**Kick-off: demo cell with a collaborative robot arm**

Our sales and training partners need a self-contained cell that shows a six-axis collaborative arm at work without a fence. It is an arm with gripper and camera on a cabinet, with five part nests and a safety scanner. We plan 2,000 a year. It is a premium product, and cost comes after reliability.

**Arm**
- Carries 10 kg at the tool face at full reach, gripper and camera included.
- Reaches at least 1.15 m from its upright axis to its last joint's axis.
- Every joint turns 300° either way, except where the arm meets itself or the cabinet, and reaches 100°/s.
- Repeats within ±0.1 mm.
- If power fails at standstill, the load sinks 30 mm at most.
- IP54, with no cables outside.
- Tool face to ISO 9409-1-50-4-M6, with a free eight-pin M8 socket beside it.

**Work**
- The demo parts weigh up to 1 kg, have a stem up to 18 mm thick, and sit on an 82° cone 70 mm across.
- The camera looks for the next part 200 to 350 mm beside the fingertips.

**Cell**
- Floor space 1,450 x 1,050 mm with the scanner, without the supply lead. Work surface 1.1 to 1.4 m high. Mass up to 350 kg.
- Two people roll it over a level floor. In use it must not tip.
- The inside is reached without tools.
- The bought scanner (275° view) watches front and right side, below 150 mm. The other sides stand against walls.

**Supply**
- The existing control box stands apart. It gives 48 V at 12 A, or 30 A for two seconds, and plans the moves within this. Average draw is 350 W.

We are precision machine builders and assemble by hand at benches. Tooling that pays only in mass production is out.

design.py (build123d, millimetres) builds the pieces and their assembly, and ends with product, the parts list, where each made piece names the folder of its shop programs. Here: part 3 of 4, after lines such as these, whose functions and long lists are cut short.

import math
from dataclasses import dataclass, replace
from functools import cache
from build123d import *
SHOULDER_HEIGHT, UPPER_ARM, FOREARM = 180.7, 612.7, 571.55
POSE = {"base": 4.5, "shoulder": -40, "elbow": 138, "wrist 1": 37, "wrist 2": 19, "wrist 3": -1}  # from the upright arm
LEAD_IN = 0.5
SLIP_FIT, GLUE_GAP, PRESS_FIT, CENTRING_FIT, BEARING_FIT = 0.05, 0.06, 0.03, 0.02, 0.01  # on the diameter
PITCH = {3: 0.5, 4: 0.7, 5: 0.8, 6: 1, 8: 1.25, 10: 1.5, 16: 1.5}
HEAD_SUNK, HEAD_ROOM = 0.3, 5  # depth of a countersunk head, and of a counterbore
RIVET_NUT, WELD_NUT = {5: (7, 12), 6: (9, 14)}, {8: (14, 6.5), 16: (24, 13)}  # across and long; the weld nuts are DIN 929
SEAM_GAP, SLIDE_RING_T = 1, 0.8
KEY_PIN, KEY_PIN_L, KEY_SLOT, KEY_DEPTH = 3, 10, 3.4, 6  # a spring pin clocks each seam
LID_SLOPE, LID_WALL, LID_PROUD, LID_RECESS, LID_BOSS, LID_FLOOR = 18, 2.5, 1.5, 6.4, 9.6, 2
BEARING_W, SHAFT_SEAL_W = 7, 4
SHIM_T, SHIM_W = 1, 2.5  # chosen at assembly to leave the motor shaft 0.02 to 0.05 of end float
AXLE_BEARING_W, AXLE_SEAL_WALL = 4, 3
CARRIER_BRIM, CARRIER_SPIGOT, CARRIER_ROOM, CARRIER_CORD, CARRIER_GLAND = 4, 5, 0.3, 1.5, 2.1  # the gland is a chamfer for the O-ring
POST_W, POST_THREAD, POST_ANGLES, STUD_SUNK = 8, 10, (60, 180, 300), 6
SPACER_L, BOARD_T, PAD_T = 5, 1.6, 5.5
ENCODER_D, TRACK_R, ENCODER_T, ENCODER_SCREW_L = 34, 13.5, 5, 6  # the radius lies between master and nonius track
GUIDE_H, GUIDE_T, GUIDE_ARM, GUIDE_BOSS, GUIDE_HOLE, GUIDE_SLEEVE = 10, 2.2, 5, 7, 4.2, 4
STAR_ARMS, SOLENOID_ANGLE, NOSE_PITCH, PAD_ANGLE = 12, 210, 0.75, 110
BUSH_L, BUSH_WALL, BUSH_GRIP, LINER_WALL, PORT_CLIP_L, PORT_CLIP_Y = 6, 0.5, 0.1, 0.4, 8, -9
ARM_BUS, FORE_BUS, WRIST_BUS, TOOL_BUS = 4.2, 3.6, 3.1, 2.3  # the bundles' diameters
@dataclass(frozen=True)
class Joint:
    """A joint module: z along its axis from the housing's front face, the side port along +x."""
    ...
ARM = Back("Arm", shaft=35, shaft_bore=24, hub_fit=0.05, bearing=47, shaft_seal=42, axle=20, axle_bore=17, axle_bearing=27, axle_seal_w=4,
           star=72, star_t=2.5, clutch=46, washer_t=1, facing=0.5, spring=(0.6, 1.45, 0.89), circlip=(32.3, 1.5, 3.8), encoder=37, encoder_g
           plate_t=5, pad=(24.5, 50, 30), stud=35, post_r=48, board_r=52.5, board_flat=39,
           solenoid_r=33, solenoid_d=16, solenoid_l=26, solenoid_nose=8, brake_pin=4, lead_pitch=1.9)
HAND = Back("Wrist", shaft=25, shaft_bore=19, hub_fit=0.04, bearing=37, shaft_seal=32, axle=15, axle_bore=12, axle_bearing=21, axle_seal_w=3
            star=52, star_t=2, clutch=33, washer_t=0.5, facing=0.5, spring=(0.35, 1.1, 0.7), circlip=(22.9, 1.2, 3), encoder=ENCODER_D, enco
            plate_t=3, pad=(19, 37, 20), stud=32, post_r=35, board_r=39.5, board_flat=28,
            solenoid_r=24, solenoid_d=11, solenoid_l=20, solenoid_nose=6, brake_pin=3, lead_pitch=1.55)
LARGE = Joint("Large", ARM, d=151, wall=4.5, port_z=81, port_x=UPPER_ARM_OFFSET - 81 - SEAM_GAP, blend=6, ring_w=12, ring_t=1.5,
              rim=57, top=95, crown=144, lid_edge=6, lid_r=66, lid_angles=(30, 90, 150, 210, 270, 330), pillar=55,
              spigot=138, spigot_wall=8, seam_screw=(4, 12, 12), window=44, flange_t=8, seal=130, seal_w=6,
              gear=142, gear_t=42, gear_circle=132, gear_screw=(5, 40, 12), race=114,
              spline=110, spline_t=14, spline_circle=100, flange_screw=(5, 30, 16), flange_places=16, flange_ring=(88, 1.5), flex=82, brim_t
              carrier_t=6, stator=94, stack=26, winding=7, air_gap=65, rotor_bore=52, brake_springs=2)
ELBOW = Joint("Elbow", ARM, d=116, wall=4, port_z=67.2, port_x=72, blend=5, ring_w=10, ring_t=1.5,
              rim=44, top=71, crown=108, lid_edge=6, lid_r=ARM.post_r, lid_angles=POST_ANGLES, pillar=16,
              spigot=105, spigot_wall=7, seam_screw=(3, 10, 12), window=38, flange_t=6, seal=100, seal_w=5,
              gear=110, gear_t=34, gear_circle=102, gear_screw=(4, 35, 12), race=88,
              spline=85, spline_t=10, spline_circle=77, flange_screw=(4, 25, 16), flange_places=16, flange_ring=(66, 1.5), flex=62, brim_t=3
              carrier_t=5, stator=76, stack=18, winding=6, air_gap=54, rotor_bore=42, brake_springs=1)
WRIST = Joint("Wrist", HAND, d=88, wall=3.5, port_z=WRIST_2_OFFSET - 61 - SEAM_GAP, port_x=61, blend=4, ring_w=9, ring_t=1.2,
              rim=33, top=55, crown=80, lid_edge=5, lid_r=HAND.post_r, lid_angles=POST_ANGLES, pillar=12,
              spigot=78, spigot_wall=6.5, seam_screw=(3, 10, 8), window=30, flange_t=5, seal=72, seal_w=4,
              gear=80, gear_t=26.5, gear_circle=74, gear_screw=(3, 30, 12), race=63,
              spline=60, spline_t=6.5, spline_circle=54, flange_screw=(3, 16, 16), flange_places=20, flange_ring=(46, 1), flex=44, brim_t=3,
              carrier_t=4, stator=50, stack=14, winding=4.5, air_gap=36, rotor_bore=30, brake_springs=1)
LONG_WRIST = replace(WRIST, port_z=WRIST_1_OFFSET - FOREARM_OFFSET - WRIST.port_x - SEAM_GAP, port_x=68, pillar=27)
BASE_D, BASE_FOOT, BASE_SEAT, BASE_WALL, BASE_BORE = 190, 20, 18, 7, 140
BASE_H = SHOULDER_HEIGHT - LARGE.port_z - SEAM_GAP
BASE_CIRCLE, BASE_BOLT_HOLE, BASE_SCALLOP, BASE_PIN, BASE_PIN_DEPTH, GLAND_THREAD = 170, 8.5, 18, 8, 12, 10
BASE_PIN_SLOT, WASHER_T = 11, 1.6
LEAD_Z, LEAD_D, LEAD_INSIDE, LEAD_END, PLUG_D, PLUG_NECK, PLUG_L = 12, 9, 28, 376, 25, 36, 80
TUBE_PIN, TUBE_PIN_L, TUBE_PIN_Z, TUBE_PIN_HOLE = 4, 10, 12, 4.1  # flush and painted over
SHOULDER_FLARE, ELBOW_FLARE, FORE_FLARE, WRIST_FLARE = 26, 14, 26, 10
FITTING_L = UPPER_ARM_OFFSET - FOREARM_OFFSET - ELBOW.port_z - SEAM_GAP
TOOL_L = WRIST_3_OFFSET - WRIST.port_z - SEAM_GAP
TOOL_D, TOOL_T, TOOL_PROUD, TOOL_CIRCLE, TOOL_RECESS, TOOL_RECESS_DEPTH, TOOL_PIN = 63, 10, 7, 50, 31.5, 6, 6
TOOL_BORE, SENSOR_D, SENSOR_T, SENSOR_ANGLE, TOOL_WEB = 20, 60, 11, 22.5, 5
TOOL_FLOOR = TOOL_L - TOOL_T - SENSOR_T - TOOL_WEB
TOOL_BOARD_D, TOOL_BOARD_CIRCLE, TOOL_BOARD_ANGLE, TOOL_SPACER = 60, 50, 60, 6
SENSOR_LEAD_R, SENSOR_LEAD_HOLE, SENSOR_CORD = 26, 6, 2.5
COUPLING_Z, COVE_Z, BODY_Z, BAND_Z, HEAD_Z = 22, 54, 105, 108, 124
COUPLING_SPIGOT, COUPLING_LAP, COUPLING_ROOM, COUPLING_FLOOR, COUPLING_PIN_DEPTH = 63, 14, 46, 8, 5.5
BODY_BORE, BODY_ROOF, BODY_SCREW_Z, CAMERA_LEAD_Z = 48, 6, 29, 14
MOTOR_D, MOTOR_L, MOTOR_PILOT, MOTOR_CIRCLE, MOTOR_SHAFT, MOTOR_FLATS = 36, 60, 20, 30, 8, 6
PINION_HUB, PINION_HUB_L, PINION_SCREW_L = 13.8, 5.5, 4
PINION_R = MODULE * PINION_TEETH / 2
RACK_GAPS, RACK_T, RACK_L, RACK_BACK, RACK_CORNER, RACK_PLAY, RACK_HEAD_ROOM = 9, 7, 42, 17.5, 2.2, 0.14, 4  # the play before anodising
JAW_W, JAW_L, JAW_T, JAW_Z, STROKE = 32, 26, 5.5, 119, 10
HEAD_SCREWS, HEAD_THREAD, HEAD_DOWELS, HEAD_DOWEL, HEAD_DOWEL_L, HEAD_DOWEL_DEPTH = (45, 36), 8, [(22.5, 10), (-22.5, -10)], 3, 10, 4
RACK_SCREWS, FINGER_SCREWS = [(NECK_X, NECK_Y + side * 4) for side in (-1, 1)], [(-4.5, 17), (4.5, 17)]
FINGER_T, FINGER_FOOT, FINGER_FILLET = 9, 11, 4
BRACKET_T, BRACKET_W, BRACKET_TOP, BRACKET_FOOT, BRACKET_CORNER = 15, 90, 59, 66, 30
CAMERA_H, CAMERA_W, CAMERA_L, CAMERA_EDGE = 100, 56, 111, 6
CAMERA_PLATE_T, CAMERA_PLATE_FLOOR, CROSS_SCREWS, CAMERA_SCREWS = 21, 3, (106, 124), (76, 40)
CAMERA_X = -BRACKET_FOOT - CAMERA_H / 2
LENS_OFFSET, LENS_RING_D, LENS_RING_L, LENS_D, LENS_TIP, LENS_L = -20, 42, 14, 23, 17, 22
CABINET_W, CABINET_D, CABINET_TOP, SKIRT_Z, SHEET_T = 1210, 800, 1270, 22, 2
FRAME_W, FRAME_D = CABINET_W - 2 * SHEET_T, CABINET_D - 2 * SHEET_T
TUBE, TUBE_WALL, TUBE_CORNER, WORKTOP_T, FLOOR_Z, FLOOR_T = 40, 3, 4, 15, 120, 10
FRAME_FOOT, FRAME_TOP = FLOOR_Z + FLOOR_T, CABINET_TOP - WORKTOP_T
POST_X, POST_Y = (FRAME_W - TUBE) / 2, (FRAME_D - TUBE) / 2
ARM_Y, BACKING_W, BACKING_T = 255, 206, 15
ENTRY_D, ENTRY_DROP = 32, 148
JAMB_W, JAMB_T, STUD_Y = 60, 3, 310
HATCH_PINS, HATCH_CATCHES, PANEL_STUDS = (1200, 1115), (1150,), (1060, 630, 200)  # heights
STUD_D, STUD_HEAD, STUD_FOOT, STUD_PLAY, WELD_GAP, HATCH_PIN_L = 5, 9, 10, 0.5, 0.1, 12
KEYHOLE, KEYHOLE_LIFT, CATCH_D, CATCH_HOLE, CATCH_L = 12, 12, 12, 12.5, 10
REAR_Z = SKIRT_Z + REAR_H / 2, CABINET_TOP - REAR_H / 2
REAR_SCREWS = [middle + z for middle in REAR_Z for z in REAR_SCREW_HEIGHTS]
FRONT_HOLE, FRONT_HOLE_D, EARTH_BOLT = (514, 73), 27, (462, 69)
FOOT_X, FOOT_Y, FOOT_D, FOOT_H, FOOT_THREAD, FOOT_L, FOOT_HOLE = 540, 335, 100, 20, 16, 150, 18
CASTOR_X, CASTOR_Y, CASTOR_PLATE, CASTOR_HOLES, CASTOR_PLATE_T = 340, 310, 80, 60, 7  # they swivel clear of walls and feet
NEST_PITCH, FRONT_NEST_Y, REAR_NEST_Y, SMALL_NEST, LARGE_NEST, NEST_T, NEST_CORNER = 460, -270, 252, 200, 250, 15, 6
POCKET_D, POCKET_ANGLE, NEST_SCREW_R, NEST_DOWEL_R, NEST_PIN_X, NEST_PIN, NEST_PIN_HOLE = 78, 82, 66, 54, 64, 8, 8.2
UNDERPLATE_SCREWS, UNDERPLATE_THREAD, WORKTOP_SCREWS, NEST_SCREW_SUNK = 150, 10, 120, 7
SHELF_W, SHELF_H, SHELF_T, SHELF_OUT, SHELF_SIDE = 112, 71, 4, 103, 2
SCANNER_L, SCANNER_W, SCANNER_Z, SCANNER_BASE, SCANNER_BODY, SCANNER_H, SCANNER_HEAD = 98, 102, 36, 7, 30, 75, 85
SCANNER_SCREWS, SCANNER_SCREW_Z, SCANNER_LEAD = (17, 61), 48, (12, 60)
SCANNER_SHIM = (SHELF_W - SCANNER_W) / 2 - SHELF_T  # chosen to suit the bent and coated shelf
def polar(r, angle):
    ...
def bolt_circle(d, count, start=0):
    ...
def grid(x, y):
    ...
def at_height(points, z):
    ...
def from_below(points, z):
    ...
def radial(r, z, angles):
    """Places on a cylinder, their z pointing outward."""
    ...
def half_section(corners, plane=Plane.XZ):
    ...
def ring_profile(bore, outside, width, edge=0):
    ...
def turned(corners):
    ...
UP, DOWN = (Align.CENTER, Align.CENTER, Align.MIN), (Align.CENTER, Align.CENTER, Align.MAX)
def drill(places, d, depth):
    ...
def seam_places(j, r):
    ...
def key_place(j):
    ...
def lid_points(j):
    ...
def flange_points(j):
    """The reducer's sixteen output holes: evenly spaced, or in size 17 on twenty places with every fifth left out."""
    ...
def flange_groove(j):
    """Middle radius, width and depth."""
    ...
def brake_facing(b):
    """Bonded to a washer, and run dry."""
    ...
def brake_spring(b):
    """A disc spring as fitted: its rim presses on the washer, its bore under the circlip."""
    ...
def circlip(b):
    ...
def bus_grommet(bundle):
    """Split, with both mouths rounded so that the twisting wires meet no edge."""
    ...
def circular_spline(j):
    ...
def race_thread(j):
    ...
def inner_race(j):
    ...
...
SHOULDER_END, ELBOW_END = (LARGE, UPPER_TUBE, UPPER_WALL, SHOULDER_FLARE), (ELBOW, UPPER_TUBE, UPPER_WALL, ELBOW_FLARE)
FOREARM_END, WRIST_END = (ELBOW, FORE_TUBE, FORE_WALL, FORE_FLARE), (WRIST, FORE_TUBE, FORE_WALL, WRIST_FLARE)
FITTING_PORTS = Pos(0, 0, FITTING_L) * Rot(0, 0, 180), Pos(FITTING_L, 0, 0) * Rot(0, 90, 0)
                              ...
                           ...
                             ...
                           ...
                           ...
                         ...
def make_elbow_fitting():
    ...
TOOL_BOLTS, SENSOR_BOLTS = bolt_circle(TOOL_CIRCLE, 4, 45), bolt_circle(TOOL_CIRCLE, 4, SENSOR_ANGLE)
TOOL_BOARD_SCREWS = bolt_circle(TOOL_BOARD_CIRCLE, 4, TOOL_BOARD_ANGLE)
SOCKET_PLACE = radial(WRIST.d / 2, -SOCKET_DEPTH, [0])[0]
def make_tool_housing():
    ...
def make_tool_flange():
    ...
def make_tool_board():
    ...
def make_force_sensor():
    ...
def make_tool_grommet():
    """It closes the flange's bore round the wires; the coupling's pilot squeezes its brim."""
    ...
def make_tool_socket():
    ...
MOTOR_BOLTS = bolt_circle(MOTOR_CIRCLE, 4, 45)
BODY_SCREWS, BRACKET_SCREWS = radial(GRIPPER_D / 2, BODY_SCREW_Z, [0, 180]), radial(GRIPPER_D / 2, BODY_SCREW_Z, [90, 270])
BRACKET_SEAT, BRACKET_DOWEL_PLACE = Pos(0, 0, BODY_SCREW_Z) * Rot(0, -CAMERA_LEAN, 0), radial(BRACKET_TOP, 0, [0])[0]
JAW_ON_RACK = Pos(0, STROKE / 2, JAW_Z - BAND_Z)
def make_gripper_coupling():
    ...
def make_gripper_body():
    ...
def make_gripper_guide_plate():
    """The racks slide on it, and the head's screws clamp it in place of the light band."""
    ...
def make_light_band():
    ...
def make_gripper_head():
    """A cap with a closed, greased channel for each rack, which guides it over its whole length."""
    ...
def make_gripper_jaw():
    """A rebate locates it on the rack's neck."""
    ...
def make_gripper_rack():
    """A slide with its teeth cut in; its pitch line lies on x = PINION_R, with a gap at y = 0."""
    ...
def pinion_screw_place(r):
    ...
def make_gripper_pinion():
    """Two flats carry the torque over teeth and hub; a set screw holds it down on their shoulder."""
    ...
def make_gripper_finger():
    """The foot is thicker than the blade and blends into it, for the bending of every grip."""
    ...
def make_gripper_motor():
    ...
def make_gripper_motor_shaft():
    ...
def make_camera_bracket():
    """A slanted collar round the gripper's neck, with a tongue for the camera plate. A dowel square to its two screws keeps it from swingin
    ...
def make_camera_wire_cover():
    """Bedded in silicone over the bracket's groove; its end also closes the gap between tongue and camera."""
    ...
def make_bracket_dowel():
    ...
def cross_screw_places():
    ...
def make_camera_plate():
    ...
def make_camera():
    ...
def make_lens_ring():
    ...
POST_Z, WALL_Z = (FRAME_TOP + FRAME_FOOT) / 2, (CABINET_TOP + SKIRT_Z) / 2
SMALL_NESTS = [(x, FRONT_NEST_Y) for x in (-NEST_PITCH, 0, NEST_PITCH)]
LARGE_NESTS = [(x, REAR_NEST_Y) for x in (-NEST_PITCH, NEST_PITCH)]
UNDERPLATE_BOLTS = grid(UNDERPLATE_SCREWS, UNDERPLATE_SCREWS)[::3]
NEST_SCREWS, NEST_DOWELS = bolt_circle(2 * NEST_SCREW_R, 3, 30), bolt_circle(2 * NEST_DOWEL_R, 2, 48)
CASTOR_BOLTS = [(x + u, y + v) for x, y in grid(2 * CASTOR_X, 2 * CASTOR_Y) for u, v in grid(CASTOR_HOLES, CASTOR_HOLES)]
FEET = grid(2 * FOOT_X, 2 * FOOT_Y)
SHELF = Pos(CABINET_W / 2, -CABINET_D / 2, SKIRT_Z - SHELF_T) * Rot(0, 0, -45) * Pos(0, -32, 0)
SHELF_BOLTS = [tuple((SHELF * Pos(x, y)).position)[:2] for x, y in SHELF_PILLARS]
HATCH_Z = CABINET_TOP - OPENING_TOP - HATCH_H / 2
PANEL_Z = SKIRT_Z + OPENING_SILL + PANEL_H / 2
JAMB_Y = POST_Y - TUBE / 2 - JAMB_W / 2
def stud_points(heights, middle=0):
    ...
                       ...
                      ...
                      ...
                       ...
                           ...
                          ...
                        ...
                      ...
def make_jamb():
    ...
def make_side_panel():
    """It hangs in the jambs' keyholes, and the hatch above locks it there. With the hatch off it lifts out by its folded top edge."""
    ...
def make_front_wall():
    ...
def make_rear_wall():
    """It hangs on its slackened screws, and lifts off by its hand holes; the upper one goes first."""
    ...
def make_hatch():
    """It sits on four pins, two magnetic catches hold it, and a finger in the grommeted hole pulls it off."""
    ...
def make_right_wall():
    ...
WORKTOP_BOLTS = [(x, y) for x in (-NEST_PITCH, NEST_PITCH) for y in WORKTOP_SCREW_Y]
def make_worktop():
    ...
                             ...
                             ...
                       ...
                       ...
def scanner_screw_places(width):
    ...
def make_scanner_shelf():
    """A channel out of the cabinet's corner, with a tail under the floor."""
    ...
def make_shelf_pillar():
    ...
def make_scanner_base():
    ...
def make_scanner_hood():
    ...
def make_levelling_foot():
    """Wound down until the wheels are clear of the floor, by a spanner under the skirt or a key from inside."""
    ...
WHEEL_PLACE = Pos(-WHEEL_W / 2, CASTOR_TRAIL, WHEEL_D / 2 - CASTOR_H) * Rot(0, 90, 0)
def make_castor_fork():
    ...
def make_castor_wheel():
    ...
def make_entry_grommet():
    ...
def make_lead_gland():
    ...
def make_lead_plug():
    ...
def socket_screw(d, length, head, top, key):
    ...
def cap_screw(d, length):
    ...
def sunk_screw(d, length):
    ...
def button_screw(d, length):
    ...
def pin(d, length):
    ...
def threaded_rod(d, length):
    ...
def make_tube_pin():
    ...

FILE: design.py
def make_hatch_pin():
    return turned([(0, 0), (STUD_D / 2, 0), (STUD_D / 2, HATCH_PIN_L, LEAD_IN), (0, HATCH_PIN_L)])


def make_panel_stud():
    r, neck = STUD_D / 2, SHEET_T + JAMB_T + STUD_PLAY
    return turned([(0, 0), (STUD_FOOT / 2, 0), (STUD_FOOT / 2, SHEET_T), (r, SHEET_T), (r, neck),
                   (STUD_HEAD / 2, neck, 0.6), (STUD_HEAD / 2, neck + 2, LEAD_IN), (0, neck + 2)])


def make_hatch_catch():
    """Its collar is bonded behind the jamb, against which the hatch pulls it."""
    r = CATCH_D / 2
    return turned([(0, 0), (r, 0, LEAD_IN), (r, JAMB_T), (r + 1.5, JAMB_T), (r + 1.5, CATCH_L, LEAD_IN), (0, CATCH_L)])


@cache
def spring_pin(d, length):
    """As it sits in its hole."""
    with BuildPart() as piece:
        revolve(half_section([(0.3 * d, 0), (d / 2, 0, d / 10), (d / 2, length, d / 10), (0.3 * d, length)]), Axis.Z)
        Box(d, d / 15, length, align=(Align.MIN, Align.CENTER, Align.MIN), mode=Mode.SUBTRACT)
    return piece.part


@cache
def set_screw(d, length):
    return socket_screw(d, length, [(d / 2, 0)], 0, d / 2)


@cache
def rivet_nut(d):
    across, length = RIVET_NUT[d]
    return turned([(d / 2, -length), (across / 2, -length, LEAD_IN), (across / 2, 0), (d / 2, 0)])


def weld_nut(d):
    return hexagon(d, WELD_NUT[d][1], flats=WELD_NUT[d][0])


@cache
def hexagon(d, length, stud=0, flats=None):
    """A nut or a pillar tapped through; with a stud, a pillar tapped at its top."""
    with BuildPart() as piece:
        with BuildSketch():
            RegularPolygon((flats or {3: 5.5, 16: 24}[d]) / 2, 6, major_radius=False, rotation=30)
        extrude(amount=length)
        if stud:
            Cylinder(d / 2, stud, align=DOWN)
        drill([Pos(0, 0, length)], d, 2.5 * d if stud else length)
    return piece.part


@cache
def spacer(length):
    return turned(ring_profile(3.2, 6, length))


# ======== Where everything stands

FLIP, ACROSS_SEAM = Rot(180, 0, 0), Pos(0, 0, SEAM_GAP)
BASE_AT = Pos(0, ARM_Y, CABINET_TOP)
SEAM_1 = BASE_AT * Pos(0, 0, BASE_H)
AXIS_1 = SEAM_1 * ACROSS_SEAM * Rot(0, 0, 90 + POSE["base"])
SEAM_2 = AXIS_1 * LARGE.port
AXIS_2 = SEAM_2 * ACROSS_SEAM * Rot(0, 0, 180 + POSE["shoulder"])
AXIS_3 = AXIS_2 * Pos(UPPER_ARM, 0, LARGE.port_z - ELBOW.port_z) * Rot(0, 0, 180)
FITTING_AT = AXIS_3 * Pos(0, 0, -SEAM_GAP - FITTING_L) * Rot(0, 0, 180 + POSE["elbow"])
SEAM_3 = FITTING_AT * FITTING_PORTS[0]
AXIS_4 = FITTING_AT * Pos(FOREARM, 0, LONG_WRIST.port_z) * Rot(0, 180, 0)
SEAM_4 = AXIS_4 * Rot(0, 0, 180 - POSE["wrist 1"]) * ACROSS_SEAM.inverse()
AXIS_5 = SEAM_4 * WRIST.port.inverse()
SEAM_5 = AXIS_5 * Rot(0, 0, 90 + POSE["wrist 2"]) * ACROSS_SEAM.inverse()
AXIS_6 = SEAM_5 * WRIST.port.inverse()
SEAM_6 = AXIS_6 * Rot(0, 0, -POSE["wrist 3"]) * ACROSS_SEAM.inverse()
SHOULDER_PORT, ELBOW_PORT, FOREARM_PORT, WRIST_PORT = AXIS_2 * LARGE.port, AXIS_3 * ELBOW.port, FITTING_AT * FITTING_PORTS[1], AXIS_4 * LONG_WRIST.port
UPPER_CLIPS = SHOULDER_PORT * clip_place(*SHOULDER_END), ELBOW_PORT * Rot(0, 0, 180) * clip_place(*ELBOW_END)
FORE_CLIPS = FOREARM_PORT * clip_place(*FOREARM_END), WRIST_PORT * clip_place(*WRIST_END)
TUBE_PINS = [port * place for port, (_, tube, _, flare) in ((SHOULDER_PORT, SHOULDER_END), (ELBOW_PORT, ELBOW_END), (FOREARM_PORT, FOREARM_END), (WRIST_PORT, WRIST_END))
             for place in tube_pin_places(tube, flare + TUBE_PIN_Z)]
TOOL = SEAM_6 * Pos(0, 0, -TOOL_L) * FLIP
TOOL_BOARD_AT = SEAM_6 * Pos(0, 0, TOOL_SPACER - TOOL_FLOOR)
JAWS = [TOOL * Rot(0, 0, turn) * Pos(0, STROKE, JAW_Z) for turn in (0, 180)]
PINION_TURN = math.degrees(STROKE / 2 / PINION_R)
PINION_AT = TOOL * Pos(0, 0, BAND_Z) * Rot(0, 0, PINION_TURN)
BRACKET = TOOL * BRACKET_SEAT
CAMERA_PLATE_AT = BRACKET * Pos(CAMERA_X, 0, -BRACKET_T / 2 - CAMERA_PLATE_FLOOR)
CAMERA_AT = CAMERA_PLATE_AT * Pos(0, 0, CAMERA_PLATE_T)
FRONT, RIGHT = Pos(0, -FRAME_D / 2, 0) * Rot(90, 0, 0), Pos(FRAME_W / 2, 0, 0) * Rot(0, 0, 90) * Rot(90, 0, 0)
REAR, LEFT = Rot(0, 0, 180) * FRONT, Rot(0, 0, 180) * RIGHT
RAIL_Z = FRAME_FOOT + TUBE / 2, FRAME_TOP - TUBE / 2
NESTS = [Pos(x, y, CABINET_TOP) * Rot(0, 0, 180 * (x < 0 < y)) for x, y in SMALL_NESTS + LARGE_NESTS]
CASTORS = [Pos(x, y, FLOOR_Z) * Rot(0, 0, 180 * (y > 0)) for x, y in grid(2 * CASTOR_X, 2 * CASTOR_Y)]
REAR_PLACES = [REAR * Pos(x, z) for x in (-POST_X, POST_X) for z in REAR_SCREWS]

@dataclass
class Module:
    """One of the six joints. number counts the joints of its size, back_number those that share its back end."""
    axis: str
    j: Joint
    at: Location
    seam: Location
    number: int
    back_number: int
    housing: str
    housing_body: str
    output_body: str
    grommet: str
    port_clips: tuple = ()

    def front_places(self):
        j, up = self.j, lambda z: [self.at * Pos(0, 0, z)]
        output = self.seam * ACROSS_SEAM
        return {"housing": up(0), "stator": up(j.stack_z), "rotor": up(j.stack_z), "motor shaft": up(0), "bearing carrier": up(0),
                "wave generator": up(j.flange_t + 1), "flexspline": up(0), "outer race": up(j.race_z), "output seal": up(1),
                "circular spline": [output * Pos(0, 0, j.flange_t)], "inner race": [output * Pos(0, 0, j.race_z - 1)],
                "output flange": [output], "hollow axle": [output], "axle liner": [output * Pos(0, 0, BUSH_L)], "slide ring": [self.seam],
                "flange O-ring": [output * Pos(0, 0, j.flange_t - flange_groove(j)[2] / 2)], "carrier O-ring": up(j.shoulder_z + 0.4 * CARRIER_CORD),
                "brake spring": [self.at * Pos(0, 0, j.spring_z + k * j.back.spring[0]) for k in range(j.brake_springs)],
                "gear screw": [self.at * p for p in from_below(bolt_circle(j.gear_circle, j.gear_screw[2]), j.race_z)],
                "flange screw": [output * p for p in from_below(flange_points(j), 0)],
                "lid": up(j.lid_z), "lid gasket": [self.at * j.parting],
                "lid screw": [self.at * p for p in at_height(lid_points(j), j.lid_z - j.lid_depth + LID_FLOOR)],
                "pillar": [self.at * Rot(0, 0, a) * Pos(j.lid_r, 0, j.pillar_z) for a in j.lid_angles],
                "board screw": [self.at * Rot(0, 0, a) * Pos(j.back.post_r, 0, j.guide_z if j is LARGE else j.post_z + j.back.stud - STUD_SUNK) for a in POST_ANGLES]}

    def back_places(self):
        j, b, up = self.j, self.j.back, lambda z: [self.at * Pos(0, 0, z)]
        output, plate_top, bearings = self.seam * ACROSS_SEAM, j.post_z + b.plate_t, up(j.rear_bearing_z) + up(j.front_bearing_z)
        brake = [self.at * Pos(*polar(b.solenoid_r, SOLENOID_ANGLE), plate_top)]
        return {"bearing inner ring": bearings, "bearing outer ring": bearings, "shaft seal": [up(j.shaft_seal_z + SHAFT_SEAL_W)[0] * FLIP],
                "bearing shim": up(j.front_bearing_z - SHIM_T), "axle seal": [up(j.axle_seal_z)[0] * FLIP],
                "axle bearing inner ring": up(j.shaft_top - AXLE_BEARING_W), "axle bearing outer ring": up(j.shaft_top - AXLE_BEARING_W),
                "brake washer": up(j.clutch_z) + up(j.spring_z - b.washer_t), "brake circlip": up(j.circlip_z),
                "brake facing": up(j.star_z - b.facing) + up(j.star_z + b.star_t),
                "brake star": [self.at * Pos(0, 0, j.star_z) * Rot(0, 0, 180 / STAR_ARMS)],  # a gap under the pin
                "encoder shim": up(j.shaft_top), "motor encoder ring": up(j.shaft_top), "heat plate": up(j.post_z),
                "brake solenoid": brake, "brake pin": brake, "drive board": up(j.board_z), "cable support": up(j.board_z + BOARD_T),
                "thermal pad": [self.at * Rot(0, 0, PAD_ANGLE) * Pos(0, 0, plate_top)],
                "board spacer": [self.at * Pos(*polar(b.post_r, a), plate_top) for a in POST_ANGLES],
                "support sleeve": [self.at * Pos(*polar(b.post_r, a), j.board_z + BOARD_T) for a in POST_ANGLES],
                "encoder screw": [output * Pos(0, 0, j.output_ring_z) * encoder_screw_place(b.axle_seat / 2 - BEARING_FIT + ENCODER_SCREW_L)],
                "output encoder ring": [output * Pos(0, 0, j.output_ring_z)], "cable bush": [output]}

    eye = property(lambda m: m.at * Pos(0, 0, m.j.guide_z - GUIDE_T / 2))

    def places(self, role):
        return (self.front_places() | self.back_places())[role]

    def all(self, *roles):
        names = []
        for role in roles:
            size, number = (self.j.back.name, self.back_number) if role in self.back_places() else (self.j.name, self.number)
            count = len(self.places(role))
            if role == "pillar" and self.j.back is HAND:
                size, number = ("Long wrist", 1) if self.j is LONG_WRIST else (size, number - 1)
            names += [f"{size} {role}-{(number - 1) * count + k + 1}" for k in range(count)]
        return names

    def __getitem__(self, role):
        return self.all(role)[0]


MODULES = [Module("base", LARGE, AXIS_1, SEAM_1, 1, 1, "Large housing-1", "shoulder link", "cabinet", "Large bus grommet-1", ("Large cable clip-1",)),
           Module("shoulder", LARGE, AXIS_2, SEAM_2, 2, 2, "Large housing-2", "upper arm", "shoulder link", "Large bus grommet-2"),
           Module("elbow", ELBOW, AXIS_3, SEAM_3, 1, 3, "Elbow housing-1", "upper arm", "forearm", "Elbow bus grommet-1"),
           Module("wrist 1", LONG_WRIST, AXIS_4, SEAM_4, 1, 1, "Long wrist housing-1", "forearm", "wrist link 1", "Wrist bus grommet-1"),
           Module("wrist 2", WRIST, AXIS_5, SEAM_5, 2, 2, "Wrist housing-1", "wrist link 1", "wrist link 2", "Wrist bus grommet-2", ("Wrist cable clip-1",)),
           Module("wrist 3", WRIST, AXIS_6, SEAM_6, 3, 3, "Wrist housing-2", "wrist link 2", "tool", "Tool bus grommet-1", ("Wrist cable clip-2",))]
SEAMS = {LARGE: [SEAM_1, SEAM_2, SHOULDER_PORT], ELBOW: [SEAM_3, ELBOW_PORT, FOREARM_PORT], WRIST: [SEAM_4, SEAM_5, SEAM_6, WRIST_PORT]}


def fitted(modules, role, piece):
    return [place * piece for m in modules for place in m.places(role)]


def placed(frame, places, piece):
    return [frame * place * piece for place in places]


def sunk(places):
    return [place * Pos(0, 0, -HEAD_SUNK) for place in places]


def seam_screws(j):
    return [seam * place * sunk_screw(*j.seam_screw[:2]) for seam in SEAMS[j] for place in sunk(seam_places(j, j.seat_r))]


def key_pins(j):
    return [seam * key_place(j) * Pos(0, 0, 3 - KEY_PIN_L) * spring_pin(KEY_PIN, KEY_PIN_L) for seam in SEAMS[j]]


def point(frame, x=0, y=0, z=0):
    return [round(v, 4) for v in (frame * Pos(x, y, z)).position]


def way(frame, x=0, y=0, z=0):
    return [round(v, 7) for v in (frame * Pos(x, y, z)).position - frame.position]


if __name__ == "__main__":
    large, elbow, wrists, arm = MODULES[:2], MODULES[2:3], MODULES[3:], MODULES[:3]
    assembly = Compound(children=[
        Pos(0, 0, FLOOR_Z) * make_floor_plate(),  # Floor plate-1
        *placed(Pos(0, -POST_Y, POST_Z), [Pos(-POST_X, 0), Pos(POST_X, 0)], make_front_post()),  # Front post
        *placed(Pos(0, POST_Y, POST_Z), [Pos(-POST_X, 0), Pos(POST_X, 0)], make_rear_post()),  # Rear post
        *placed(Pos(), [Pos(0, y, z) * Rot(0, 90, 0) for z in RAIL_Z for y in (-POST_Y, POST_Y)], make_long_rail()),  # Long rail
        *placed(Pos(), [Pos(x, 0, z) * Rot(90, 0, 0) for z in RAIL_Z for x in (-POST_X, POST_X)], make_short_rail()),  # Short rail
        *placed(Pos(0, 0, RAIL_Z[1]), [Pos(side * (BACKING_W + TUBE) / 2, 0) * Rot(90, 0, 0) for side in (-1, 1)], make_short_rail()),  # Short rail
        *placed(Pos(0, 0, RAIL_Z[1]), [Pos(x, 0) * Rot(90, 0, 0) for x in (-NEST_PITCH, NEST_PITCH)], make_worktop_bearer()),  # Worktop bearer
        Pos(0, ARM_Y, FRAME_TOP - BACKING_T) * make_backing_plate(),  # Backing plate-1
        FRONT * Pos(0, WALL_Z) * make_front_wall(),  # Front wall-1
        LEFT * Pos(0, WALL_Z) * make_left_wall(),  # Left wall-1
        RIGHT * Pos(0, WALL_Z) * make_right_wall(),  # Right wall-1
        *placed(REAR, [Pos(0, z) for z in REAR_Z], make_rear_wall()),  # Rear wall
        *placed(Pos(), REAR_PLACES, rivet_nut(5)),  # Post rivet nut
        *placed(Pos(0, SHEET_T), REAR_PLACES, button_screw(5, 16)),  # Rear wall screw
        *placed(RIGHT, [Pos(-JAMB_Y, POST_Z) * Rot(0, 180, 0), Pos(JAMB_Y, POST_Z, -JAMB_T)], make_jamb()),  # Jamb
        RIGHT * Pos(0, HATCH_Z) * make_hatch(),  # Hatch-1
        RIGHT * Pos(0, PANEL_Z) * make_side_panel(),  # Side panel-1
        RIGHT * Pos(0, CABINET_TOP - ENTRY_DROP) * make_entry_grommet(),  # Entry grommet-1
        *placed(RIGHT, from_below(stud_points(HATCH_PINS), SHEET_T), make_hatch_pin()),  # Hatch pin
        *placed(RIGHT, from_below(stud_points(HATCH_CATCHES), 0), make_hatch_catch()),  # Hatch catch
        *placed(RIGHT, from_below(stud_points(PANEL_STUDS), SHEET_T), make_panel_stud()),  # Panel stud
        FRONT * Pos(*EARTH_BOLT, SHEET_T) * button_screw(8, 16),  # Earth bolt-1
        FRONT * Pos(*EARTH_BOLT) * FLIP * weld_nut(8),  # Earth nut-1
        *placed(Pos(), from_below(FEET, FLOOR_Z), weld_nut(FOOT_THREAD)),  # Foot weld nut
        *placed(Pos(), at_height(FEET, 0), make_levelling_foot()),  # Levelling foot
        *placed(Pos(), at_height(FEET, FRAME_FOOT), hexagon(FOOT_THREAD, 14.8)),  # Foot lock nut
        *placed(Pos(), CASTORS, make_castor_fork()),  # Castor fork
        *placed(Pos(), [castor * WHEEL_PLACE for castor in CASTORS], make_castor_wheel()),  # Castor wheel
        *placed(Pos(), from_below(CASTOR_BOLTS, FLOOR_Z - CASTOR_PLATE_T), cap_screw(8, 16)),  # Castor screw
        Pos(0, 0, FRAME_TOP) * make_worktop(),  # Worktop-1
        *placed(Pos(), at_height(WORKTOP_BOLTS, FRAME_TOP), rivet_nut(6)),  # Bearer rivet nut
        *placed(Pos(), sunk(at_height(WORKTOP_BOLTS, CABINET_TOP)), sunk_screw(6, 30)),  # Worktop screw
        *placed(Pos(), NESTS[:3], make_small_underplate()),  # Small underplate
        *placed(Pos(), NESTS[3:], make_large_underplate()),  # Large underplate
        *[n * p * sunk_screw(6, 25) for n in NESTS for p in sunk(at_height(UNDERPLATE_BOLTS, NEST_T))],  # Underplate screw
        *[n * p * pin(4, 24) for n in NESTS for p in at_height(NEST_DOWELS, 4)],  # Nest dowel
        *placed(Pos(0, 0, NEST_T), NESTS[:3], make_small_nest()),  # Small nest
        *placed(Pos(0, 0, NEST_T), NESTS[3:], make_large_nest()),  # Large nest
        *[n * p * cap_screw(4, 16) for n in NESTS for p in at_height(NEST_SCREWS, 2 * NEST_T - NEST_SCREW_SUNK)],  # Nest screw
        *[n * Pos(NEST_PIN_X, 0, NEST_T - UNDERPLATE_THREAD + 1) * pin(NEST_PIN, 35) for n in NESTS],  # Nest pin
        *placed(Pos(), at_height(SHELF_BOLTS, SKIRT_Z), make_shelf_pillar()),  # Shelf pillar
        SHELF * make_scanner_shelf(),  # Scanner shelf-1
        *placed(Pos(), from_below(SHELF_BOLTS, SKIRT_Z - SHELF_T), button_screw(8, 16)),  # Shelf screw
        SHELF * make_scanner_base(),  # Scanner base-1
        SHELF * make_scanner_hood(),  # Scanner hood-1
        SHELF * Pos(SCANNER_LEAD[0], SCANNER_W / 2, SCANNER_LEAD[1]) * Rot(-90, 0, 0) * pin(5, 79),  # Scanner lead-1
        *placed(SHELF, scanner_screw_places(SHELF_W), button_screw(5, 12)),  # Scanner screw
        *placed(SHELF, scanner_screw_places(SCANNER_W), turned(ring_profile(5.1, 10, SCANNER_SHIM))),  # Scanner shim
        BASE_AT * make_base(),  # Base-1
        *placed(BASE_AT, at_height(BASE_PINS, -WORKTOP_T), pin(BASE_PIN, 24)),  # Base pin
        *placed(BASE_AT, at_height(BASE_BOLTS, BASE_SEAT), turned(ring_profile(8.4, 16, WASHER_T))),  # Base washer
        *placed(BASE_AT, at_height(BASE_BOLTS, BASE_SEAT + WASHER_T), cap_screw(8, 45)),  # Base bolt
        BASE_AT * GLAND_PLACE * make_lead_gland(),  # Base lead gland-1
        BASE_AT * GLAND_PLACE * Pos(0, 0, -LEAD_INSIDE) * pin(LEAD_D, LEAD_END - BASE_D / 2 + LEAD_INSIDE),  # Base lead-1
        BASE_AT * GLAND_PLACE * Pos(0, 0, LEAD_END - BASE_D / 2) * make_lead_plug(),  # Base lead plug-1
        *fitted(large, "housing", make_large_housing()),  # Large housing
        AXIS_3 * make_elbow_housing(),  # Elbow housing-1
        AXIS_4 * make_long_wrist_housing(),  # Long wrist housing-1
        *fitted(wrists[1:], "housing", make_wrist_housing()),  # Wrist housing
        *fitted(large, "lid", make_large_lid()),  # Large lid
        *fitted(large, "lid gasket", make_large_lid_gasket()),  # Large lid gasket
        *fitted(large, "slide ring", make_large_slide_ring()),  # Large slide ring
        *fitted(large, "output flange", make_large_output_flange()),  # Large output flange
        *fitted(large, "hollow axle", make_large_hollow_axle()),  # Large hollow axle
        *fitted(large, "motor shaft", make_large_motor_shaft()),  # Large motor shaft
        *fitted(large, "brake spring", brake_spring(ARM)),  # Large brake spring
        *fitted(large, "bearing carrier", make_large_bearing_carrier()),  # Large bearing carrier
        *fitted(large, "carrier O-ring", o_ring(LARGE.race, CARRIER_CORD)),  # Large carrier O-ring
        *fitted(large, "flange O-ring", o_ring(*LARGE.flange_ring)),  # Large flange O-ring
        *fitted(large, "axle liner", axle_liner(LARGE)),  # Large axle liner
        *fitted(large, "stator", stator(LARGE)),  # Large stator
        *fitted(large, "rotor", rotor(LARGE)),  # Large rotor
        *fitted(large, "wave generator", wave_generator(LARGE)),  # Large wave generator
        *fitted(large, "flexspline", flexspline(LARGE)),  # Large flexspline
        *fitted(large, "circular spline", circular_spline(LARGE)),  # Large circular spline
        *fitted(large, "inner race", inner_race(LARGE)),  # Large inner race
        *fitted(large, "outer race", outer_race(LARGE)),  # Large outer race
        *fitted(large, "output seal", lip_seal(LARGE.seal, LARGE.gear, LARGE.seal_w)),  # Large output seal
        *fitted(large, "gear screw", cap_screw(*LARGE.gear_screw[:2])),  # Large gear screw
        *fitted(large, "flange screw", cap_screw(*LARGE.flange_screw[:2])),  # Large flange screw
        *fitted(large, "lid screw", button_screw(3, 6)),  # Large lid screw
        *fitted(large, "board screw", cap_screw(3, 30)),  # Large board screw
        *placed(Pos(), [seam * Pos(0, 0, -LARGE.ring_w) for seam in SEAMS[LARGE]], make_large_flat_ring()),  # Large flat ring
        *seam_screws(LARGE),  # Large seam screw
        *key_pins(LARGE),  # Large key pin
        *fitted(elbow, "lid", make_elbow_lid()),  # Elbow lid
        *fitted(elbow, "lid gasket", make_elbow_lid_gasket()),  # Elbow lid gasket
        *fitted(elbow, "slide ring", make_elbow_slide_ring()),  # Elbow slide ring
        *fitted(elbow, "output flange", make_elbow_output_flange()),  # Elbow output flange
        *fitted(elbow, "hollow axle", make_elbow_hollow_axle()),  # Elbow hollow axle
        *fitted(elbow, "motor shaft", make_elbow_motor_shaft()),  # Elbow motor shaft
        *fitted(elbow, "brake spring", brake_spring(ARM)),  # Elbow brake spring
        *fitted(elbow, "bearing carrier", make_elbow_bearing_carrier()),  # Elbow bearing carrier
        *fitted(elbow, "carrier O-ring", o_ring(ELBOW.race, CARRIER_CORD)),  # Elbow carrier O-ring
        *fitted(elbow, "flange O-ring", o_ring(*ELBOW.flange_ring)),  # Elbow flange O-ring
        *fitted(elbow, "axle liner", axle_liner(ELBOW)),  # Elbow axle liner
        *fitted(elbow, "stator", stator(ELBOW)),  # Elbow stator
        *fitted(elbow, "rotor", rotor(ELBOW)),  # Elbow rotor
        *fitted(elbow, "wave generator", wave_generator(ELBOW)),  # Elbow wave generator
        *fitted(elbow, "flexspline", flexspline(ELBOW)),  # Elbow flexspline
        *fitted(elbow, "circular spline", circular_spline(ELBOW)),  # Elbow circular spline
        *fitted(elbow, "inner race", inner_race(ELBOW)),  # Elbow inner race
        *fitted(elbow, "outer race", outer_race(ELBOW)),  # Elbow outer race
        *fitted(elbow, "output seal", lip_seal(ELBOW.seal, ELBOW.gear, ELBOW.seal_w)),  # Elbow output seal
        *fitted(elbow, "gear screw", cap_screw(*ELBOW.gear_screw[:2])),  # Elbow gear screw
        *fitted(elbow, "flange screw", cap_screw(*ELBOW.flange_screw[:2])),  # Elbow flange screw
        *fitted(elbow, "lid screw", button_screw(3, 6)),  # Elbow lid screw
        *fitted(elbow, "board screw", threaded_rod(3, ARM.stud)),  # Elbow board screw
        *placed(Pos(), [seam * Pos(0, 0, -ELBOW.ring_w) for seam in SEAMS[ELBOW]], make_elbow_flat_ring()),  # Elbow flat ring
        *seam_screws(ELBOW),  # Elbow seam screw
        *key_pins(ELBOW),  # Elbow key pin
        *fitted(wrists, "lid", make_wrist_lid()),  # Wrist lid
        *fitted(wrists, "lid gasket", make_wrist_lid_gasket()),  # Wrist lid gasket
        *fitted(wrists, "slide ring", make_wrist_slide_ring()),  # Wrist slide ring
        *fitted(wrists, "output flange", make_wrist_output_flange()),  # Wrist output flange
        *fitted(wrists, "hollow axle", make_wrist_hollow_axle()),  # Wrist hollow axle
        *fitted(wrists, "motor shaft", make_wrist_motor_shaft()),  # Wrist motor shaft
        *fitted(wrists, "brake spring", brake_spring(HAND)),  # Wrist brake spring
        *fitted(wrists, "bearing carrier", make_wrist_bearing_carrier()),  # Wrist bearing carrier
        *fitted(wrists, "carrier O-ring", o_ring(WRIST.race, CARRIER_CORD)),  # Wrist carrier O-ring
        *fitted(wrists, "flange O-ring", o_ring(*WRIST.flange_ring)),  # Wrist flange O-ring
        *fitted(wrists, "axle liner", axle_liner(WRIST)),  # Wrist axle liner
        *fitted(wrists, "stator", stator(WRIST)),  # Wrist stator
        *fitted(wrists, "rotor", rotor(WRIST)),  # Wrist rotor
        *fitted(wrists, "wave generator", wave_generator(WRIST)),  # Wrist wave generator
        *fitted(wrists, "flexspline", flexspline(WRIST)),  # Wrist flexspline
        *fitted(wrists, "circular spline", circular_spline(WRIST)),  # Wrist circular spline
        *fitted(wrists, "inner race", inner_race(WRIST)),  # Wrist inner race
        *fitted(wrists, "outer race", outer_race(WRIST)),  # Wrist outer race
        *fitted(wrists, "output seal", lip_seal(WRIST.seal, WRIST.gear, WRIST.seal_w)),  # Wrist output seal
        *fitted(wrists, "gear screw", cap_screw(*WRIST.gear_screw[:2])),  # Wrist gear screw
        *fitted(wrists, "flange screw", cap_screw(*WRIST.flange_screw[:2])),  # Wrist flange screw
        *fitted(wrists, "lid screw", button_screw(3, 6)),  # Wrist lid screw
        *fitted(wrists, "board screw", threaded_rod(3, HAND.stud)),  # Wrist board screw
        *placed(Pos(), [seam * Pos(0, 0, -WRIST.ring_w) for seam in SEAMS[WRIST]], make_wrist_flat_ring()),  # Wrist flat ring
        *seam_screws(WRIST),  # Wrist seam screw
        *key_pins(WRIST),  # Wrist key pin
        *fitted(large, "pillar", hexagon(3, LARGE.pillar, 6)),  # Large pillar
        *fitted(elbow, "pillar", hexagon(3, ELBOW.pillar)),  # Elbow pillar
        *fitted(wrists[:1], "pillar", hexagon(3, LONG_WRIST.pillar)),  # Long wrist pillar
        *fitted(wrists[1:], "pillar", hexagon(3, WRIST.pillar)),  # Wrist pillar
        *fitted(arm, "brake star", make_arm_brake_star()),  # Arm brake star
        *fitted(arm, "heat plate", make_arm_heat_plate()),  # Arm heat plate
        *fitted(arm, "drive board", make_arm_drive_board()),  # Arm drive board
        *fitted(arm, "cable support", make_arm_cable_support()),  # Arm cable support
        *fitted(arm, "bearing inner ring", bearing_inner(ARM)),  # Arm bearing inner ring
        *fitted(arm, "bearing outer ring", bearing_outer(ARM)),  # Arm bearing outer ring
        *fitted(arm, "shaft seal", lip_seal(ARM.shaft, ARM.shaft_seal, SHAFT_SEAL_W)),  # Arm shaft seal
        *fitted(arm, "motor encoder ring", motor_encoder_ring(ARM)),  # Arm motor encoder ring
        *fitted(arm, "encoder shim", encoder_shim(ARM)),  # Arm encoder shim
        *fitted(arm, "output encoder ring", output_encoder_ring(ARM)),  # Arm output encoder ring
        *fitted(arm, "brake solenoid", solenoid(ARM)),  # Arm brake solenoid
        *fitted(arm, "brake pin", brake_pin(ARM)),  # Arm brake pin
        *fitted(arm, "thermal pad", thermal_pad(ARM)),  # Arm thermal pad
        *fitted(arm, "board spacer", spacer(SPACER_L)),  # Arm board spacer
        *fitted(arm, "cable bush", cable_bush(ARM)),  # Arm cable bush
        *fitted(arm, "bearing shim", bearing_shim(ARM)),  # Arm bearing shim
        *fitted(arm, "axle seal", lip_seal(ARM.axle, ARM.axle_seal, ARM.axle_seal_w)),  # Arm axle seal
        *fitted(arm, "axle bearing inner ring", axle_bearing_inner(ARM)),  # Arm axle bearing inner ring
        *fitted(arm, "axle bearing outer ring", axle_bearing_outer(ARM)),  # Arm axle bearing outer ring
        *fitted(arm, "brake washer", make_arm_brake_washer()),  # Arm brake washer
        *fitted(arm, "brake facing", brake_facing(ARM)),  # Arm brake facing
        *fitted(arm, "brake circlip", circlip(ARM)),  # Arm brake circlip
        *fitted(arm, "support sleeve", turned(ring_profile(3.2, GUIDE_SLEEVE, GUIDE_H))),  # Arm support sleeve
        *fitted(arm, "encoder screw", set_screw(3, ENCODER_SCREW_L)),  # Arm encoder screw
        *fitted(wrists, "brake star", make_wrist_brake_star()),  # Wrist brake star
        *fitted(wrists, "heat plate", make_wrist_heat_plate()),  # Wrist heat plate
        *fitted(wrists, "drive board", make_wrist_drive_board()),  # Wrist drive board
        *fitted(wrists, "cable support", make_wrist_cable_support()),  # Wrist cable support
        *fitted(wrists, "bearing inner ring", bearing_inner(HAND)),  # Wrist bearing inner ring
        *fitted(wrists, "bearing outer ring", bearing_outer(HAND)),  # Wrist bearing outer ring
        *fitted(wrists, "shaft seal", lip_seal(HAND.shaft, HAND.shaft_seal, SHAFT_SEAL_W)),  # Wrist shaft seal
        *fitted(wrists, "motor encoder ring", motor_encoder_ring(HAND)),  # Wrist motor encoder ring
        *fitted(wrists, "encoder shim", encoder_shim(HAND)),  # Wrist encoder shim
        *fitted(wrists, "output encoder ring", output_encoder_ring(HAND)),  # Wrist output encoder ring
        *fitted(wrists, "brake solenoid", solenoid(HAND)),  # Wrist brake solenoid
        *fitted(wrists, "brake pin", brake_pin(HAND)),  # Wrist brake pin
        *fitted(wrists, "thermal pad", thermal_pad(HAND)),  # Wrist thermal pad
        *fitted(wrists, "board spacer", spacer(SPACER_L)),  # Wrist board spacer
        *fitted(wrists, "cable bush", cable_bush(HAND)),  # Wrist cable bush
        *fitted(wrists, "bearing shim", bearing_shim(HAND)),  # Wrist bearing shim
        *fitted(wrists, "axle seal", lip_seal(HAND.axle, HAND.axle_seal, HAND.axle_seal_w)),  # Wrist axle seal
        *fitted(wrists, "axle bearing inner ring", axle_bearing_inner(HAND)),  # Wrist axle bearing inner ring
        *fitted(wrists, "axle bearing outer ring", axle_bearing_outer(HAND)),  # Wrist axle bearing outer ring
        *fitted(wrists, "brake washer", make_wrist_brake_washer()),  # Wrist brake washer
        *fitted(wrists, "brake facing", brake_facing(HAND)),  # Wrist brake facing
        *fitted(wrists, "brake circlip", circlip(HAND)),  # Wrist brake circlip
        *fitted(wrists, "support sleeve", turned(ring_profile(3.2, GUIDE_SLEEVE, GUIDE_H))),  # Wrist support sleeve
        *fitted(wrists, "encoder screw", set_screw(3, ENCODER_SCREW_L)),  # Wrist encoder screw
        *[m.eye * bus_grommet(ARM_BUS) for m in large],  # Large bus grommet
        elbow[0].eye * bus_grommet(FORE_BUS),  # Elbow bus grommet-1
        *[m.eye * bus_grommet(WRIST_BUS) for m in wrists[:2]],  # Wrist bus grommet
        wrists[2].eye * bus_grommet(TOOL_BUS),  # Tool bus grommet-1
        SHOULDER_PORT * make_shoulder_tube_end(),  # Shoulder tube end-1
        SHOULDER_PORT * Pos(0, 0, SHOULDER_FLARE) * make_upper_arm_tube(),  # Upper arm tube-1
        ELBOW_PORT * make_elbow_tube_end(),  # Elbow tube end-1
        *placed(Pos(), UPPER_CLIPS, cable_clip(clip_place(*SHOULDER_END), ARM_BUS)),  # Upper arm cable clip
        *placed(Pos(), FORE_CLIPS, cable_clip(clip_place(*FOREARM_END), FORE_BUS)),  # Forearm cable clip
        AXIS_1 * port_clip_place(LARGE) * cable_clip(port_clip_place(LARGE), ARM_BUS, PORT_CLIP_L),  # Large cable clip-1
        *[at * port_clip_place(WRIST) * cable_clip(port_clip_place(WRIST), WRIST_BUS, PORT_CLIP_L) for at in (AXIS_5, AXIS_6)],  # Wrist cable clip
        FITTING_AT * make_elbow_fitting(),  # Elbow fitting-1
        FOREARM_PORT * make_forearm_tube_end(),  # Forearm tube end-1
        FOREARM_PORT * Pos(0, 0, FORE_FLARE) * make_forearm_tube(),  # Forearm tube-1
        WRIST_PORT * make_wrist_tube_end(),  # Wrist tube end-1
        *placed(Pos(), TUBE_PINS, make_tube_pin()),  # Tube pin
        SEAM_6 * make_tool_housing(),  # Tool housing-1
        SEAM_6 * SOCKET_PLACE * make_tool_socket(),  # Tool socket-1
        TOOL * Pos(0, 0, -TOOL_T - SENSOR_T) * make_force_sensor(),  # Force sensor-1

        *placed(SEAM_6, at_height(SENSOR_BOLTS, -TOOL_FLOOR), cap_screw(4, 12)),  # Sensor screw
        TOOL * Pos(0, 0, 3 + SENSOR_CORD / 2 - TOOL_T - SENSOR_T) * o_ring(SENSOR_D, SENSOR_CORD),  # Sensor O-ring-1
        TOOL * make_tool_flange(),  # Tool flange-1
        *placed(TOOL, at_height(SENSOR_BOLTS, -HEAD_ROOM), cap_screw(4, 12)),  # Tool flange screw
        TOOL * Pos(0, 0, -TOOL_RECESS_DEPTH) * make_tool_grommet(),  # Tool grommet-1
        *placed(SEAM_6, at_height(TOOL_BOARD_SCREWS, -TOOL_FLOOR), spacer(TOOL_SPACER)),  # Tool board spacer
        TOOL_BOARD_AT * make_tool_board(),  # Tool board-1
        *placed(TOOL_BOARD_AT, at_height(TOOL_BOARD_SCREWS, BOARD_T), cap_screw(3, 12)),  # Tool board screw
        TOOL * Pos(TOOL_CIRCLE / 2, 0, -9) * pin(TOOL_PIN, 14),  # Tool pin-1
        TOOL * make_gripper_coupling(),  # Gripper coupling-1
        *placed(TOOL, at_height(TOOL_BOLTS, COUPLING_FLOOR), cap_screw(6, 16)),  # Coupling screw
        TOOL * make_gripper_body(),  # Gripper body-1
        *placed(TOOL, sunk(BODY_SCREWS), sunk_screw(3, 10)),  # Gripper body screw
        TOOL * Pos(0, 0, BODY_Z - BODY_ROOF) * make_gripper_motor(),  # Gripper motor-1
        TOOL * Pos(0, 0, BODY_Z - BODY_ROOF - 10) * Rot(0, 0, PINION_TURN) * make_gripper_motor_shaft(),  # Gripper motor shaft-1
        *placed(TOOL, sunk(at_height(MOTOR_BOLTS, BODY_Z)), sunk_screw(3, 10)),  # Gripper motor screw
        PINION_AT * make_gripper_pinion(),  # Gripper pinion-1
        PINION_AT * pinion_screw_place((MOTOR_FLATS - CENTRING_FIT) / 2 + PINION_SCREW_L) * set_screw(3, PINION_SCREW_L),  # Pinion screw-1
        *placed(TOOL, at_height(HEAD_DOWELS, BODY_Z - HEAD_DOWEL_DEPTH), pin(HEAD_DOWEL, HEAD_DOWEL_L)),  # Gripper head dowel
        TOOL * Pos(0, 0, BODY_Z) * make_gripper_guide_plate(),  # Gripper guide plate-1
        TOOL * Pos(0, 0, BODY_Z) * make_light_band(),  # Light band-1
        TOOL * Pos(0, 0, BAND_Z) * make_gripper_head(),  # Gripper head-1
        *placed(TOOL, at_height(grid(*HEAD_SCREWS), HEAD_Z - HEAD_ROOM), cap_screw(3, 20)),  # Gripper head screw
        *placed(Pos(), JAWS, make_gripper_jaw()),  # Gripper jaw
        *placed(Pos(), [jaw * JAW_ON_RACK.inverse() for jaw in JAWS], make_gripper_rack()),  # Gripper rack
        *[jaw * p * cap_screw(3, 12) for jaw in JAWS for p in from_below(RACK_SCREWS, BAND_Z + RACK_HEAD_ROOM - JAW_Z)],  # Rack screw
        *placed(Pos(), [jaw * Pos(0, 0, JAW_T) for jaw in JAWS], make_gripper_finger()),  # Gripper finger
        *[jaw * p * cap_screw(4, 16) for jaw in JAWS for p in at_height(FINGER_SCREWS, JAW_T + FINGER_FOOT)],  # Finger screw
        BRACKET * make_camera_bracket(),  # Camera bracket-1
        BRACKET * make_camera_wire_cover(),  # Camera wire cover-1
        *placed(BRACKET, radial(BRACKET_W / 2 - HEAD_ROOM, 0, [90, 270]), cap_screw(4, 16)),  # Bracket screw
        BRACKET * BRACKET_DOWEL_PLACE * make_bracket_dowel(),  # Bracket dowel-1
        CAMERA_PLATE_AT * make_camera_plate(),  # Camera plate-1
        *placed(CAMERA_PLATE_AT, [p * Pos(0, 0, -HEAD_ROOM) for p in cross_screw_places()], cap_screw(4, 20)),  # Camera plate screw
        CAMERA_AT * make_camera(),  # Camera-1
        CAMERA_AT * Pos(LENS_OFFSET, 0, CAMERA_L) * make_lens_ring(),  # Lens ring-1
        *placed(CAMERA_PLATE_AT, from_below(grid(*CAMERA_SCREWS), HEAD_ROOM), cap_screw(4, 25)),  # Camera screw
    ])

    # ---- Pieces
    GREY, BLUE, BLACK, PALE, CREAM = "#a59d97 paint", "#70b0e0 plastic", "black rubber", "#ccc8c2 paint", "#d2c9be paint"
    ALLOY, CAST, STEEL = "aluminium 6061-T6", "aluminium A356", "mild steel S235"
    pieces = {}

    def made(material, finish, *names):
        pieces.update({name: {"folder": name.lower().replace(" ", "_"), "material": material, "finish": finish} for name in names})

    def bought(name, what, material, finish, grams, threads=()):
        pieces[name] = {"bought": what, "material": material, "finish": finish, "grams": grams} | ({"threads": list(threads)} if threads else {})

    def standard(what, *names):
        pieces.update({name: {"bought": what} for name in names})

    def threads(places, d, depth, male=False, pitch=None):
        return [{"male": male, "d": d, "pitch": pitch or PITCH[d], "from": point(p), "to": point(p, z=-depth)} for p in places]

    made(STEEL, PALE, "Floor plate", "Front post", "Rear post", "Long rail", "Short rail", "Worktop bearer", "Backing plate", "Shelf pillar", "Scanner shelf")
    made("steel DC01", PALE, "Front wall", "Left wall", "Right wall", "Rear wall", "Jamb", "Hatch", "Side panel")
    made(ALLOY, PALE, "Worktop")
    made(ALLOY, "aluminium", "Small underplate", "Large underplate")
    made("acetal (POM)", "#e2a24e plastic", "Small nest", "Large nest")
    made(CAST, GREY, "Base", "Large housing", "Elbow housing", "Long wrist housing", "Wrist housing", "Elbow fitting")
    made(ALLOY, GREY, "Shoulder tube end", "Elbow tube end", "Forearm tube end", "Wrist tube end", "Upper arm tube", "Forearm tube", "Tool housing", "Camera plate")
    made(ALLOY, "#625e5a anodised", "Tool flange")
    made(ALLOY, CREAM, "Gripper coupling", "Gripper body", "Gripper head")
    made(ALLOY, "black paint", "Camera bracket", "Camera wire cover")
    made("steel C45", "blackened steel", "Gripper jaw")
    made("alloy steel 42CrMo4", "blackened steel", "Gripper rack", "Gripper pinion")  # cut from bar that is sold hardened and tempered; the teeth are induction hardened
    made(ALLOY, "#f2e4d2 anodised", "Gripper finger")
    made("phosphor bronze", "bronze", "Gripper guide plate")
    made("FR4", "green", "Tool board")

    # Back EMF between lines at full speed, peak: 40 V in base and shoulder (2020 rpm), 34 V in the elbow and 28 V in the wrists (3030 rpm).
    # Brakes of base, shoulder and elbow: 356 and 178 N on two dry facings (friction 0.35 to 0.45) slip at 503 to 647 and 251 to 323 Nm at the joint,
    #   over the 254 and 111 Nm of gravity and under the gears' momentary 841 and 369 Nm.
    # The wrists' brakes have the same facings, and slip above the drive's peak torque and below the gear's momentary limit.
    for j, size, motor, grams in ((LARGE, 32, "3.45 Nm at 15 A rms, 10 Nm peak, 19.7 V/krpm", (760, 240, 420, 230, 430, 790, 1000)),
                                  (ELBOW, 25, "1.5 Nm at 11.5 A rms, 4.5 Nm peak, 11.2 V/krpm", (365, 120, 150, 145, 190, 370, 470)),
                                  (WRIST, 17, "0.5 Nm at 4.5 A rms, 1.7 Nm peak, 9.4 V/krpm", (130, 35, 65, 70, 65, 160, 230))):
        size_name, gear = j.name, f"strain wave reducer {'SHF' if j is WRIST else 'SHG'}-{size}-100-2SH with crossed roller bearing"
        made("PC-ABS", BLUE, f"{size_name} lid")
        made("rubber NBR", BLACK, f"{size_name} flat ring")
        made("foam", BLACK, f"{size_name} lid gasket")  # self-adhesive closed-cell EPDM
        pieces[f"{size_name} lid gasket"]["flexible"] = True
        made("PTFE", "dark grey plastic", f"{size_name} slide ring")
        made("aluminium 7075-T6", "#625e5a anodised", f"{size_name} output flange")
        made(ALLOY, "aluminium", f"{size_name} bearing carrier")
        made("steel C45", "steel", f"{size_name} motor shaft", f"{size_name} hollow axle")
        kit = f"frameless servo motor kit {j.stator} x {j.stack}, 48 V, {motor}"
        bought(f"{size_name} stator", kit, "steel", "copper", grams[0])
        bought(f"{size_name} rotor", kit, "steel", "blackened steel", grams[1])
        for role, weight in zip(("wave generator", "flexspline", "circular spline", "inner race", "outer race"), grams[2:]):
            bought(f"{size_name} {role}", gear, "steel", "steel", weight)
        pieces[f"{size_name} inner race"]["threads"] = threads(from_below(flange_points(j), 0), j.flange_screw[0], race_thread(j))
        bought(f"{size_name} output seal", f"radial lip seal {j.seal} x {j.gear} x {j.seal_w} NBR, made to order", "rubber NBR", BLACK, round(j.seal / 10))
        bought(f"{size_name} brake spring", "disc spring {} x {} x {}, {} high when free".format(j.back.clutch, j.back.hub + 0.2, *j.back.spring),
               "spring steel", "blackened steel", 3.5 if j.back is ARM else 1.1)
        pieces[f"{size_name} brake spring"]["flexible"] = True
        standard("ISO4762 M{}x{}".format(*j.gear_screw), f"{size_name} gear screw")
        standard("ISO4762 M{}x{}".format(*j.flange_screw), f"{size_name} flange screw")
        standard("ISO10642 M{}x{}".format(*j.seam_screw), f"{size_name} seam screw")
        standard("ORING {}x{}".format(*j.flange_ring), f"{size_name} flange O-ring")
        standard(f"ORING {j.race}x{CARRIER_CORD}", f"{size_name} carrier O-ring")
        bought(f"{size_name} axle liner", f"thin-wall PTFE sleeving {j.back.axle_bore} x {LINER_WALL}, cut to length", "PTFE", "white plastic", round(axle_liner(j).volume * 2.2e-3, 1))
        bought(f"{size_name} key pin", f"slotted spring pin ISO 8752 {KEY_PIN} x {KEY_PIN_L}", "spring steel", "blackened steel", 0.3)
        bought(f"{size_name} lid screw", "button head sealing screw M3 x 6, with a seal under its head", "steel", "steel", 0.5, threads([Pos()], 3, 6, True))
